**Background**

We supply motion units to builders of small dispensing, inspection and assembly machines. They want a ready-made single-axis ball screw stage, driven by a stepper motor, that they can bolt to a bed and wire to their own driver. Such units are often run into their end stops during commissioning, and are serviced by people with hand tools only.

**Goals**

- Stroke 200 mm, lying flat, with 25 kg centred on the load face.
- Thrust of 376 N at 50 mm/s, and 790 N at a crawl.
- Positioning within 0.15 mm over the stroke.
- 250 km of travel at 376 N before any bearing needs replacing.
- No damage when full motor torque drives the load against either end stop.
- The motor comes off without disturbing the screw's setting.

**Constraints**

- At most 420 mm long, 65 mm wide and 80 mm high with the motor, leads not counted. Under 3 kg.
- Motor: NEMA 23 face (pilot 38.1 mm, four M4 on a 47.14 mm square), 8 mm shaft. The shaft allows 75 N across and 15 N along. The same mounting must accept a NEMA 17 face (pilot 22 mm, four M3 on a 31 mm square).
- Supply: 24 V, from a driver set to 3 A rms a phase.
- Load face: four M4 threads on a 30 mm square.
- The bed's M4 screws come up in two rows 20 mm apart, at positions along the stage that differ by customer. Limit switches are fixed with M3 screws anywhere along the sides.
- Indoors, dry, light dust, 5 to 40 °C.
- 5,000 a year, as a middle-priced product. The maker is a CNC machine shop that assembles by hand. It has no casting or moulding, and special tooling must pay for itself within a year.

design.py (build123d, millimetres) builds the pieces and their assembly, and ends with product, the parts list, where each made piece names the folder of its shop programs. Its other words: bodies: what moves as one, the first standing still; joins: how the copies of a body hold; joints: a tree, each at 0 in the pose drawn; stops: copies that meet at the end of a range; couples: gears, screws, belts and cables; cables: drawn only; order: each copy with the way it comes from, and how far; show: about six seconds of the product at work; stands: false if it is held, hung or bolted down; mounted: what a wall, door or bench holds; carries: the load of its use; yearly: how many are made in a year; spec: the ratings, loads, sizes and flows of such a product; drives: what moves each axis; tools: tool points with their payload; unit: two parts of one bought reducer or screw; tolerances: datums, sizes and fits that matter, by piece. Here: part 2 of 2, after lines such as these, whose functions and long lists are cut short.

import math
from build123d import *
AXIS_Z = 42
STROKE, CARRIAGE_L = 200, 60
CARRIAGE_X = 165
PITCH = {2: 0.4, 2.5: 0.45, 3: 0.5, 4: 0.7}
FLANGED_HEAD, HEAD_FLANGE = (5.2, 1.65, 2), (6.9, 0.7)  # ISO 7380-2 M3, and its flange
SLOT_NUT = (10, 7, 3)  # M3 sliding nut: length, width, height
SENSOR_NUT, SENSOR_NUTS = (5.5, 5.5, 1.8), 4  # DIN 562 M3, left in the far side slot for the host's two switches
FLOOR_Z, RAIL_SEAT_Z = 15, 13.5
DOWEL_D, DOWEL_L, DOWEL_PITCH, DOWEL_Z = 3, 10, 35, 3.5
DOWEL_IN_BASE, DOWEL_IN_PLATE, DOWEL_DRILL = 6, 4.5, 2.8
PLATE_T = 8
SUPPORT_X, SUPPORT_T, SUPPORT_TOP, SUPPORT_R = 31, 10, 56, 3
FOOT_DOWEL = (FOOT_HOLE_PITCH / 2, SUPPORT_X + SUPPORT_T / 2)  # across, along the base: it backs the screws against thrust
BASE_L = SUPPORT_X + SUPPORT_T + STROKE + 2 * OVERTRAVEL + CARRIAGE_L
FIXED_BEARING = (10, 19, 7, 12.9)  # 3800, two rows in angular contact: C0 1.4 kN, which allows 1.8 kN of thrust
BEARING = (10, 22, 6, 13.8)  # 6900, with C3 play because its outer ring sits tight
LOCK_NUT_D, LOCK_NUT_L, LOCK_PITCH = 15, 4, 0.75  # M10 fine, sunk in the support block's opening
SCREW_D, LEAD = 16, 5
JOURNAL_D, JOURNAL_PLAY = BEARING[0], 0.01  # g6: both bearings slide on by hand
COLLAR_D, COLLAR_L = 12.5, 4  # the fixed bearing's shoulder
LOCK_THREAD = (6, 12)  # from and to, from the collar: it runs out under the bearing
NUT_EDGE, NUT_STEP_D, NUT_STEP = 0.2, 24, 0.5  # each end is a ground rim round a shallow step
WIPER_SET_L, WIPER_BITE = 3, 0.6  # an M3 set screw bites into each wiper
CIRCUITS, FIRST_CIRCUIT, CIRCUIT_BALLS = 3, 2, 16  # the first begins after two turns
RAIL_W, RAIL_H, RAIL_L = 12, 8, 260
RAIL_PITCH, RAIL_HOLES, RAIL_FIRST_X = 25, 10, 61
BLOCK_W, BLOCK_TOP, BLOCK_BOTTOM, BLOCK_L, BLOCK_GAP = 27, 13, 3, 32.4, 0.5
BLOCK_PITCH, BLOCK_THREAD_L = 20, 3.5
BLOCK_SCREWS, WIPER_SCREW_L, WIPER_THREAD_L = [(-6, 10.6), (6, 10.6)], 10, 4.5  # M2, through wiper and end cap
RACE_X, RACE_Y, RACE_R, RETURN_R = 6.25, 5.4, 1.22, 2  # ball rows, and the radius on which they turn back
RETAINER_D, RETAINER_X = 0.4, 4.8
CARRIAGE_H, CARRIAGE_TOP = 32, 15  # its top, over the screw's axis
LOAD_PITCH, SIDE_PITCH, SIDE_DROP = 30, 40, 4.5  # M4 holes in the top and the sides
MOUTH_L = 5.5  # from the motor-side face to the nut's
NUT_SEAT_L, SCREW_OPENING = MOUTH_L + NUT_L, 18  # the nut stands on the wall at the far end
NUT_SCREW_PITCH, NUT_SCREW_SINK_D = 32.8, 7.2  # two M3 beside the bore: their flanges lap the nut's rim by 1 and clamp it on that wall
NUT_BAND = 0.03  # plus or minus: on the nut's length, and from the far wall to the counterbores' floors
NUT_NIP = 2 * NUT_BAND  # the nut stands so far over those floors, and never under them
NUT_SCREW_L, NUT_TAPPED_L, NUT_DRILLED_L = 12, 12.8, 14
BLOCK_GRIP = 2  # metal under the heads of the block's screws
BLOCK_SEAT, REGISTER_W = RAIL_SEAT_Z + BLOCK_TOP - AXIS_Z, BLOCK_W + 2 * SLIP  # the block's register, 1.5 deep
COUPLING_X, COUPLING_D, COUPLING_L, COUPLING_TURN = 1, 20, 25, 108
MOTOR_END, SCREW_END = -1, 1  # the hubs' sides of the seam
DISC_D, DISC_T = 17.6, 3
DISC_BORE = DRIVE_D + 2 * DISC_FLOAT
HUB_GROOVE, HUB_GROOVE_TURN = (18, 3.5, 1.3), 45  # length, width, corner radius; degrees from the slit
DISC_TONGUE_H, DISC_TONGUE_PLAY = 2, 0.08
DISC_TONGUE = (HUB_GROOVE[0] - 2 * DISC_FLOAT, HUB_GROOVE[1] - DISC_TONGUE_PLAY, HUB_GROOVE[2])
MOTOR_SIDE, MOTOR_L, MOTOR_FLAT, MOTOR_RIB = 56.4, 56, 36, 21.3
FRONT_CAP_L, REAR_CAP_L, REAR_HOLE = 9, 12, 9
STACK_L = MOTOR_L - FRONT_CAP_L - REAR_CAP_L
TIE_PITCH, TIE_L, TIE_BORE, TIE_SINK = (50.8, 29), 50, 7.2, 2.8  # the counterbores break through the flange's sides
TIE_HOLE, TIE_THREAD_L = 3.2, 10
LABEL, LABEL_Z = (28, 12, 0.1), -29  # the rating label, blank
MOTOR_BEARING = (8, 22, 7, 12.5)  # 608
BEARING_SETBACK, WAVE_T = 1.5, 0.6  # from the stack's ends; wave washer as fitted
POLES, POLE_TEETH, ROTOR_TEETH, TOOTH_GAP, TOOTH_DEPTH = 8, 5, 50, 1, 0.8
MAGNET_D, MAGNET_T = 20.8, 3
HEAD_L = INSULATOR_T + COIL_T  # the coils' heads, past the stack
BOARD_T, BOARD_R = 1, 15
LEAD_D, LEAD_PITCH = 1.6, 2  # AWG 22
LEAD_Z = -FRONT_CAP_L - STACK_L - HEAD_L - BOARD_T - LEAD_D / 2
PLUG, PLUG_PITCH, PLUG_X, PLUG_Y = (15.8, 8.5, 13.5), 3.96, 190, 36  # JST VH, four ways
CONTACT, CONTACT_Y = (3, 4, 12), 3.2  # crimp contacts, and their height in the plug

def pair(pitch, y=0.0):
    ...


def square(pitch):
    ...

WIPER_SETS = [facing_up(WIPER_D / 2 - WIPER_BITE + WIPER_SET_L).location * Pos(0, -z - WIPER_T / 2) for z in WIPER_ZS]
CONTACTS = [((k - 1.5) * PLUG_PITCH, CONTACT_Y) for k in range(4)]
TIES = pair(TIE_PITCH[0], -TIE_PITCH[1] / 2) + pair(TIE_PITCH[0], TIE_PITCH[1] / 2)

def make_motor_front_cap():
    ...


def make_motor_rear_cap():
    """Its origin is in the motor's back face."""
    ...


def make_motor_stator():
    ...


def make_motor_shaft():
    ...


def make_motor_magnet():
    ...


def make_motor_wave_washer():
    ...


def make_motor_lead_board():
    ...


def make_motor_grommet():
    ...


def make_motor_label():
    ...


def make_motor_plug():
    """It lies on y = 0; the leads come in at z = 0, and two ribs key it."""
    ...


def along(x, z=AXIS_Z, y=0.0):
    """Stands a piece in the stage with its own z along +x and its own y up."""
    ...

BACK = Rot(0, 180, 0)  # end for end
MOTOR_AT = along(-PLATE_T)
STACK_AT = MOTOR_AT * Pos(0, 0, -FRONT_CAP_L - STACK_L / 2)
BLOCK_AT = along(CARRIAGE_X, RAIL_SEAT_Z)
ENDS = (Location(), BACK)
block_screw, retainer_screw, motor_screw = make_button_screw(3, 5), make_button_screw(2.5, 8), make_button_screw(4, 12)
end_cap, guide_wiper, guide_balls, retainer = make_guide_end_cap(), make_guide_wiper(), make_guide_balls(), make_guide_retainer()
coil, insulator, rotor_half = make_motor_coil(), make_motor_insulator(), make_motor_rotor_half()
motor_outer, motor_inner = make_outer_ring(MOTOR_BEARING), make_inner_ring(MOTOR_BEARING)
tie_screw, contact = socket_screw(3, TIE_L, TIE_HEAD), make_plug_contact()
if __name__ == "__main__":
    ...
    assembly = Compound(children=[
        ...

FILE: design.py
        *[BLOCK_AT * end * Pos(RACE_X + RETURN_R, RACE_Y) * guide_balls for end in ENDS],  # Guide ball loop
        *[BLOCK_AT * end * Pos(RETAINER_X, RACE_Y) * retainer for end in ENDS],  # Guide retainer wire
        *[Pos(CARRIAGE_X + x, y, AXIS_Z + BLOCK_SEAT + BLOCK_GRIP) * block_screw for x, y in square(BLOCK_PITCH)],  # Carriage screw
        MOTOR_AT * make_motor_front_cap(),  # Motor front cap-1
        MOTOR_AT * Pos(0, 0, -MOTOR_L) * make_motor_rear_cap(),  # Motor rear cap-1
        STACK_AT * make_motor_stator(),  # Motor stator-1
        *[STACK_AT * end * Pos(0, 0, STACK_L / 2) * insulator for end in ENDS],  # Motor insulator
        *[STACK_AT * Rot(0, 0, k * 360 / POLES) * coil for k in range(POLES)],  # Motor coil
        MOTOR_AT * Rot(0, 0, COUPLING_TURN) * make_motor_shaft(),  # Motor shaft-1
        *[STACK_AT * Rot(0, 0, k * 180 / ROTOR_TEETH) * end * rotor_half for k, end in enumerate(ENDS)],  # Motor rotor half
        STACK_AT * Pos(0, 0, -MAGNET_T / 2) * make_motor_magnet(),  # Motor magnet-1
        *[STACK_AT * end * Pos(0, 0, STACK_L / 2 + BEARING_SETBACK) * motor_outer for end in ENDS],  # Motor bearing outer ring
        *[STACK_AT * end * Pos(0, 0, STACK_L / 2 + BEARING_SETBACK) * motor_inner for end in ENDS],  # Motor bearing inner ring
        STACK_AT * BACK * Pos(0, 0, STACK_L / 2 + BEARING_SETBACK + MOTOR_BEARING[2]) * make_motor_wave_washer(),  # Motor wave washer-1
        STACK_AT * Pos(0, 0, -STACK_L / 2 - HEAD_L) * make_motor_lead_board(),  # Motor lead board-1
        MOTOR_AT * Pos(0, 0, LEAD_Z) * make_motor_grommet(),  # Motor grommet-1
        MOTOR_AT * Pos(0, MOTOR_SIDE / 2, LABEL_Z) * make_motor_label(),  # Motor label-1
        *[MOTOR_AT * Pos(*p, -TIE_SINK) * tie_screw for p in TIES],  # Motor tie screw
        along(PLUG_X, 0, PLUG_Y) * make_motor_plug(),  # Motor plug-1
        *[along(PLUG_X, 0, PLUG_Y) * Pos(p) * contact for p in CONTACTS],  # Plug contact
    ])

MOTOR = "NEMA 23 stepper motor, 56 mm, 2 phases, 1.8 deg, 24 V 3 A, 1 N m"
BALL_SCREW = f"ball screw 1605 C5, 16 x 5, ends machined, with cylindrical nut 28 x 40, preloaded by oversize balls to at most 0.03 N m of drag, its length ground to +-{NUT_BAND}"
GUIDE = f"profile rail MGN12, {RAIL_L} mm, with block MGN12H"
THRUST_BEARING = "double-row angular contact ball bearing 3800-2RS, 10 x 19 x 7"
FAR_BEARING = "deep-groove ball bearing 6900-2Z C3, 10 x 22 x 6"
LEAD_PLUG = "JST VH plug, 4 ways, keyed, 250 V 10 A"
BLACK = "black anodised"
RATED_N, PEAK_N, SPEED, PAYLOAD_KG = 376, 790, 50, 25  # peak: 0.7 N m at a crawl, through a screw of 90%
TRAVEL = [SUPPORT_X + SUPPORT_T + CARRIAGE_L / 2 - CARRIAGE_X, BASE_L - CARRIAGE_L / 2 - CARRIAGE_X]


def copies(name, count):
    return [f"{name}-{k + 1}" for k in range(count)]


def part_of(unit, material, finish, grams, **more):
    return {"bought": unit, "material": material, "finish": finish, "grams": grams, **more}


def tapped(d, start, end):
    return {"male": False, "d": d, "pitch": PITCH[d], "from": list(start), "to": list(end)}


def shank(d, length):
    return [{**tapped(d, (0, 0, 0), (0, 0, -length)), "male": True}]


def sliding_flanks(width, turn, end, band):
    """Both flanks of a groove or tongue of the coupling, each held to plus or minus band."""
    middle = Rot(0, 0, turn) * Pos((DISC_BORE + DISC_D) / 4, 0, end * (DISC_T + DISC_TONGUE_H) / 2)
    return [{"at": list((middle * Pos(0, y)).position), "place": band} for y, _ in pair(width)]


def lead(k, colour):
    """One of the motor's four leads: from its pad, through the grommet, down to the floor and along to the plug."""
    x, row = -PLATE_T + LEAD_Z, k - 1.5
    z, y = AXIS_Z + row * LEAD_PITCH, PLUG_Y + row * LEAD_PITCH
    return {"d": LEAD_D, "finish": f"{colour} plastic", "through": [
        ["frame", [x, BOARD_R + 4, z], [0, 1, 0]],
        ["frame", [x, MOTOR_SIDE / 2 + 1, z], [0, 1, 0]],
        ["frame", [x + 10, y + 2, z - 2], [1, 0, -0.4]],
        ["frame", [x + 40, y + 1, z / 2 - 4], [1, 0, -0.8]],
        ["frame", [x + 80, y, LEAD_D / 2], [1, 0, 0]],
        ["frame", [PLUG_X - 25, y, LEAD_D / 2], [1, 0, 0]],
        ["frame", [PLUG_X - 2, PLUG_Y + CONTACTS[k][0], CONTACT_Y], [1, 0, 0]],
        ["frame", [PLUG_X + CONTACT[2] / 2, PLUG_Y + CONTACTS[k][0], CONTACT_Y], [1, 0, 0]]]}


ROTOR = ["Motor shaft-1", "Motor magnet-1", *copies("Motor rotor half", 2), *copies("Motor bearing inner ring", 2)]
STATOR = ["Motor front cap-1", "Motor rear cap-1", "Motor stator-1", *copies("Motor insulator", 2), *copies("Motor coil", POLES),
          *copies("Motor bearing outer ring", 2), "Motor wave washer-1", "Motor lead board-1", "Motor grommet-1", "Motor label-1",
          *copies("Motor tie screw", 4)]
NUT = ["Ball nut-1", *copies("Nut deflector", CIRCUITS), *copies("Nut ball circuit", CIRCUITS), *copies("Nut wiper", 2), *copies("Nut set screw", 2)]
BLOCK = ["Guide block-1", *copies("Guide end cap", 2), *copies("Guide wiper", 2), *copies("Guide wiper screw", 4),
         *copies("Guide ball loop", 2), *copies("Guide retainer wire", 2)]
FROM_MOTOR, FROM_END, FROM_FAR_SIDE, FROM_ABOVE, FROM_BELOW = [-1, 0, 0], [1, 0, 0], [0, 1, 0], [0, 0, 1], [0, 0, -1]
CLAMP_WAY = [0, -math.sin(math.radians(COUPLING_TURN)), math.cos(math.radians(COUPLING_TURN))]

product = {
    "name": "Stepper ball screw linear stage, single axis, 200 mm stroke",
    "yearly": 5000,
    "pieces": {
        "Base": {"folder": "base", "material": "aluminium 6063-T6", "finish": "anodised aluminium"},
        "Motor plate": {"folder": "motor_plate", "material": "aluminium 6061-T6", "finish": BLACK},
        "End plate": {"folder": "end_plate", "material": "aluminium 6061-T6", "finish": BLACK},
        "Support block": {"folder": "support_block", "material": "aluminium 6063-T6", "finish": BLACK},
        "Carriage": {"folder": "carriage", "material": "aluminium 6063-T6", "finish": BLACK},
        "Coupling": {"folder": "coupling", "material": "aluminium 6061-T6", "finish": "anodised aluminium"},
        "Coupling input hub": {"folder": "coupling_input_hub", "material": "aluminium 6061-T6", "finish": "anodised aluminium"},
        "Coupling disc": {"folder": "coupling_disc", "material": "acetal (POM) with PTFE", "finish": "black plastic"},
        "Bearing retainer": {"folder": "bearing_retainer", "material": "structural steel S355", "finish": "blackened steel"},
        "Lock nut": {"folder": "lock_nut", "material": "free-cutting steel 11SMnPb30", "finish": "zinc steel",
                     "threads": [{"male": False, "d": JOURNAL_D, "pitch": LOCK_PITCH, "from": [0, 0, 0], "to": [0, 0, -LOCK_NUT_L]}]},
        "Dowel": {"bought": "ISO2338 3x10"},
        "Plate screw": {"bought": "ISO4762 M4x16 with thread lock", "finish": "blackened steel"},
        "Support screw": {"bought": "ISO4762 M4x12 with thread lock", "finish": "blackened steel"},
        "Motor screw": {"bought": "ISO7380 M4x12 with thread lock", "finish": "blackened steel"},
        "Clamp screw": {"bought": "ISO4762 M2.5x8 with thread lock", "finish": "blackened steel"},
        "Nut screw": part_of(f"flanged button head screw M3 x {NUT_SCREW_L}, ISO 7380-2, 10.9, with thread lock", "steel", "blackened steel", 0.9, threads=shank(3, NUT_SCREW_L)),
        "Bearing screw": {"bought": "ISO7380 M2.5x8 with thread lock", "finish": "blackened steel"},
        "Key screw": {"bought": "ISO4026 M4x8 with thread lock", "finish": "blackened steel"},
        "Rail screw": {"bought": "ISO4762 M3x8 with thread lock", "finish": "blackened steel"},
        "Carriage screw": {"bought": "ISO7380 M3x5 with thread lock", "finish": "blackened steel"},
        "Slot nut": part_of("sliding slot nut M3, 10 x 7 x 3", "steel", "zinc steel", 1.5, threads=[tapped(3, (0, 0, 0), (0, 0, -SLOT_NUT[2]))]),
        "Sensor nut": part_of("square nut DIN 562 M3", "steel", "zinc steel", 0.3, threads=[tapped(3, (0, 0, SENSOR_NUT[2] / 2), (0, 0, -SENSOR_NUT[2] / 2))]),
        "Fixed bearing outer ring": part_of(THRUST_BEARING, "bearing steel 100Cr6", "steel", 5.5),
        "Fixed bearing inner ring": part_of(THRUST_BEARING, "bearing steel 100Cr6", "steel", 2.5),
        "Bearing outer ring": part_of(FAR_BEARING, "bearing steel 100Cr6", "steel", 6.5),
        "Bearing inner ring": part_of(FAR_BEARING, "bearing steel 100Cr6", "steel", 3),
        "Ball screw": part_of(BALL_SCREW, "steel", "chrome", 340, threads=[
            {"male": True, "d": JOURNAL_D, "pitch": LOCK_PITCH, "from": [0, 0, -COLLAR_L - LOCK_THREAD[1]], "to": [0, 0, -COLLAR_L - LOCK_THREAD[0]]}]),
        "Ball nut": part_of(BALL_SCREW, "steel", "chrome", 92, threads=[tapped(3, p.position, (p * Pos(0, 0, -WIPER_SET_L)).position) for p in WIPER_SETS]),
        "Nut deflector": part_of(BALL_SCREW, "PA6-GF30", "black plastic", 0.5),
        "Nut ball circuit": part_of(BALL_SCREW, "steel", "chrome", 2.1),
        "Nut wiper": part_of(BALL_SCREW, "acetal (POM)", "dark grey plastic", 1),
        "Nut set screw": part_of(BALL_SCREW, "steel", "blackened steel", 0.1, threads=shank(3, WIPER_SET_L)),
        "Rail": part_of(GUIDE, "steel", "steel", 169),
        "Guide block": part_of(GUIDE, "steel", "steel", 44,
                               threads=[tapped(3, (x, BLOCK_TOP, z), (x, BLOCK_TOP - BLOCK_THREAD_L, z)) for x, z in square(BLOCK_PITCH)]
                               + [tapped(2, (*p, end * BLOCK_L / 2), (*p, end * (BLOCK_L / 2 - WIPER_THREAD_L))) for p in BLOCK_SCREWS for end in (-1, 1)]),
        "Guide end cap": part_of(GUIDE, "acetal (POM)", "black plastic", 1.2),
        "Guide wiper": part_of(GUIDE, "rubber NBR", "red rubber", 0.2),
        "Guide wiper screw": part_of(GUIDE, "steel", "steel", 0.3, threads=shank(2, WIPER_SCREW_L)),
        "Guide ball loop": part_of(GUIDE, "steel", "chrome", 1.8),
        "Guide retainer wire": part_of(GUIDE, "spring steel", "steel", 0.05),
        "Motor front cap": part_of(MOTOR, "aluminium A380", "black paint", 45),
        "Motor rear cap": part_of(MOTOR, "aluminium A380", "black paint", 47, threads=[tapped(3, (*p, REAR_CAP_L), (*p, REAR_CAP_L - TIE_THREAD_L)) for p in TIES]),
        "Motor stator": part_of(MOTOR, "electrical steel M400-50A", "#2b2b2b paint", 380),
        "Motor insulator": part_of(MOTOR, "PA6", "white plastic", 1.2),
        "Motor coil": part_of(MOTOR, "copper", "copper", 8),
        "Motor shaft": part_of(MOTOR, "stainless steel 303", "steel", 29),
        "Motor rotor half": part_of(MOTOR, "electrical steel M400-50A", "steel", 75),
        "Motor magnet": part_of(MOTOR, "neodymium magnet", "nickel", 6.5),
        "Motor bearing outer ring": part_of(MOTOR, "steel", "steel", 8),
        "Motor bearing inner ring": part_of(MOTOR, "steel", "steel", 4),
        "Motor wave washer": part_of(MOTOR, "spring steel", "blackened steel", 0.3),
        "Motor lead board": part_of(MOTOR, "FR4", "green plastic", 0.5),
        "Motor grommet": part_of(MOTOR, "rubber", "black rubber", 0.3),
        "Motor label": part_of(MOTOR, "PET", "white plastic", 0.05),
        "Motor tie screw": part_of(MOTOR, "steel", "zinc steel", 3, threads=shank(3, TIE_L)),
        "Motor plug": part_of(LEAD_PLUG, "PA6", "white plastic", 1.1),
        "Plug contact": part_of(LEAD_PLUG, "phosphor bronze", "tin", 0.2),
    },
    "bodies": {
        "frame": ["Base-1"],
        "carriage": ["Carriage-1", *NUT, *BLOCK, *copies("Nut screw", 2), "Key screw-1", *copies("Carriage screw", 4)],
        "screw": ["Ball screw-1", "Coupling-1", "Coupling disc-1", "Coupling input hub-1", *copies("Clamp screw", 2),
                  "Fixed bearing inner ring-1", "Lock nut-1", "Bearing inner ring-1", *ROTOR],
    },
    "joins": [
        *[[dowel, "Base-1", "press"] for dowel in copies("Dowel", 5)],
        *[[nut, "Base-1", "rests"] for nut in copies("Sensor nut", SENSOR_NUTS)],  # loose in their slot, which the plates close
        ["Bearing outer ring-1", "End plate-1", "press"],  # a light press: no thrust reaches it
        ["Coupling-1", "Ball screw-1", "clamp"],
        ["Coupling input hub-1", "Motor shaft-1", "clamp"],
    ],
    "joints": [
        {"name": "travel", "type": "slide", "on": "frame", "moves": "carriage", "at": [CARRIAGE_X, 0, RAIL_SEAT_Z + RACE_Y], "axis": [1, 0, 0], "range": TRAVEL},
        {"name": "screw", "type": "hinge", "on": "frame", "moves": "screw", "at": [SUPPORT_X, 0, AXIS_Z], "axis": [1, 0, 0]},
    ],
    "stops": [  # metal on metal, beyond the stroke: the host's controller keeps to the 200 mm between
        {"joint": "travel", "at": TRAVEL[0], "between": ["Carriage-1", "Support block-1"]},
        {"joint": "travel", "at": TRAVEL[1], "between": ["Carriage-1", "End plate-1"]},
    ],
    "couples": [{"follows": "screw", "drive": "travel", "ratio": -360 / LEAD, "between": ["Ball screw-1", "Ball nut-1"], "unit": True}],
    "drives": [{"joint": "travel", "by": ["Motor stator-1", "Motor shaft-1"], "rated": RATED_N, "peak": PEAK_N, "speed": SPEED, "brake": False}],
    "tools": [{"on": "Carriage-1", "at": [CARRIAGE_X, 0, AXIS_Z + CARRIAGE_TOP], "payload_kg": PAYLOAD_KG}],
    "carries": [{"on": ["Carriage-1"], "newtons": PAYLOAD_KG * 9.81}],
    "stands": False,
    "mounted": ["Base-1"],  # bolted to the host's bed, by M4 square nuts in its bottom slots
    # Supply: 24 V, 3 A from the host's cabinet, through its emergency stop, to a two-phase chopper driver set to the motor's
    # 3 A rms a phase (4.2 A peak), which its 1 N m needs; the plug's contacts bear 10 A, the leads 7 A.
    # Motor: phase A on the red and blue leads, phase B on the green and yellow ones; AWG 22, from the lead board to the plug.
    # The stage has no brake, encoder, sensor or fan, and nothing electrical moves.
    "cables": [lead(k, colour) for k, colour in enumerate(("red", "blue", "green", "yellow"))],
    # Nut and end plate go in with their screws just snug, and are tightened in that order. The carriage is run up to the support block,
    # where the fixed bearing centres the nut, and backed off just enough for the key; the end plate is tightened with the carriage at the far
    # end, so that the rail places the screw
    "order": [
        {"put": ["Base-1"]},
        {"put": ["Dowel-1", "Dowel-2"], "from": FROM_MOTOR, "travel": 15},
        {"put": ["Dowel-3", "Dowel-4"], "from": FROM_END, "travel": 15},
        {"put": ["Dowel-5"], "from": FROM_ABOVE, "travel": 25},
        {"group": "rail", "steps": [  # each nut hangs on its screw, a turn loose, so that the rail spaces them
            {"put": ["Rail-1"]},
            {"put": copies("Rail screw", RAIL_HOLES), "from": FROM_ABOVE, "travel": 30},
            {"put": copies("Slot nut", RAIL_HOLES), "from": FROM_BELOW, "travel": 15}]},
        {"put": ["@rail"], "from": FROM_END, "travel": BASE_L},
        {"group": "support", "steps": [
            {"put": ["Support block-1"]},
            {"put": ["Fixed bearing outer ring-1", "Fixed bearing inner ring-1"], "from": FROM_END, "travel": 15},
            {"put": ["Bearing retainer-1"], "from": FROM_END, "travel": 15},
            {"put": copies("Bearing screw", 2), "from": FROM_END, "travel": 20}]},  # 0.4 N m
        {"put": ["@support"], "from": FROM_ABOVE, "travel": 30},
        {"put": copies("Support screw", 4), "from": FROM_ABOVE, "travel": 55},
        {"group": "slide", "steps": [
            {"put": BLOCK},  # on its keeper
            {"put": ["Carriage-1"], "from": FROM_ABOVE, "travel": 30},  # pressed against the register's far wall
            {"put": copies("Carriage screw", 4), "from": FROM_ABOVE, "travel": 45},
            {"put": ["Ball screw-1", *NUT], "from": FROM_MOTOR, "travel": 200},
            {"put": ["Key screw-1"], "from": FROM_FAR_SIDE, "travel": 20},  # it clocks the nut, and is run in to touch only once that is clamped
            {"put": copies("Nut screw", 2), "from": FROM_MOTOR, "travel": 30}]},  # 1 N m: each flange beds on nut and carriage, and together they clamp the nut with 1.5 kN
        {"put": ["@slide"], "from": FROM_END, "travel": BASE_L},
        {"put": ["Lock nut-1"], "from": FROM_MOTOR, "travel": 45},  # 3 N m, with thread lock
        {"put": copies("Sensor nut", SENSOR_NUTS), "from": FROM_END, "travel": 40},
        {"group": "end", "steps": [
            {"put": ["End plate-1"]},
            {"put": ["Bearing outer ring-1", "Bearing inner ring-1"], "from": FROM_MOTOR, "travel": 15}]},
        {"put": ["@end"], "from": FROM_END, "travel": 20},
        {"put": ["Plate screw-3", "Plate screw-4"], "from": FROM_END, "travel": 30},
        {"put": ["Coupling-1"], "from": FROM_MOTOR, "travel": 35},
        {"put": ["Coupling disc-1"], "from": FROM_MOTOR, "travel": 25},  # both tongues greased
        {"put": ["Motor plate-1"], "from": FROM_MOTOR, "travel": 20},
        {"put": ["Plate screw-1", "Plate screw-2"], "from": FROM_MOTOR, "travel": 30},
        {"group": "motor", "steps": [
            {"put": [*STATOR, *ROTOR]},
            {"put": ["Coupling input hub-1"], "from": FROM_END, "travel": 20},  # against a gauge that stands on the flange
            {"put": ["Clamp screw-1"], "from": CLAMP_WAY, "travel": 30}]},  # 1 N m
        {"put": ["@motor"], "from": FROM_MOTOR, "travel": 40},
        {"put": copies("Motor screw", 4), "from": FROM_MOTOR, "travel": 70},
        {"put": ["Clamp screw-2"], "from": CLAMP_WAY, "travel": 30},  # 1 N m, with the hub pushed up against a feeler in the seam
        {"put": ["Motor plug-1", *copies("Plug contact", 4)], "from": FROM_ABOVE, "travel": 30},  # crimped on the leads, then pushed into the plug
    ],
    "show": [
        {"move": {"travel": 75}, "seconds": 1.5},
        {"move": {"travel": -75}, "seconds": 3},
        {"move": {"travel": 0}, "seconds": 1.5},
    ],
    "tolerances": {  # JS7 on the sizes as drawn gives N7 for the dowels, M7 for the far bearing and H7 for the fixed one
        "Base": {"features": [{"at": [*p, z], "size": "JS7"} for p in pair(DOWEL_PITCH, DOWEL_Z) for z in (DOWEL_IN_BASE / 2, BASE_L - DOWEL_IN_BASE / 2)]
                 + [{"at": [FOOT_DOWEL[0], FLOOR_Z - DOWEL_IN_BASE / 2, FOOT_DOWEL[1]], "size": "JS7"}]},
        "Carriage": {"datums": [[BLOCK_PITCH / 2, BLOCK_SEAT, 0], [0, NUT_STEP_D / 2, NUT_SEAT_L - CARRIAGE_L / 2]],  # the register, and the nut's wall
                     "features": [{"at": [*p, MOUTH_L + NUT_NIP - CARRIAGE_L / 2], "place": NUT_BAND} for p in pair(NUT_SCREW_PITCH + FLANGED_HEAD[0])]},
        **{hub: {"features": sliding_flanks(HUB_GROOVE[1], -end * HUB_GROOVE_TURN, end, 0.01)} for hub, end in (("Coupling", SCREW_END), ("Coupling input hub", MOTOR_END))},
        "Coupling disc": {"features": sliding_flanks(DISC_TONGUE[1], 0, MOTOR_END, 0.025) + sliding_flanks(DISC_TONGUE[1], 90, SCREW_END, 0.025)},
        "End plate": {"features": [{"at": [0, 0, BEARING[2] / 2], "size": "JS7", "position": 0.03, "ra": 0.8}]},
        "Support block": {"features": [{"at": [0, 0, -FIXED_BEARING[2] / 2], "size": "JS7", "position": 0.03, "ra": 0.8}]},
    },
    "spec": {
        "size": [MOTOR_L + BASE_L + 2 * PLATE_T, None, AXIS_Z + MOTOR_SIDE / 2],
        "grams": 2200,
        "volts": 24,
        "mates": [["Motor plate-1", "NEMA 23"], ["Carriage-1", f"holes {LOAD_PITCH}"]],
        # Half of the 1 N m holding torque is left at 600 rpm, where the rated thrust asks 0.39
        "work": [{"drive": "screw", "by": "motor", "out": "travel", "travel": STROKE, "newtons": RATED_N, "rated": 500}],
        "loads": [{"on": "Carriage-1", "newtons": RATED_N, "way": way} for way in (FROM_END, FROM_MOTOR)],
    },
}
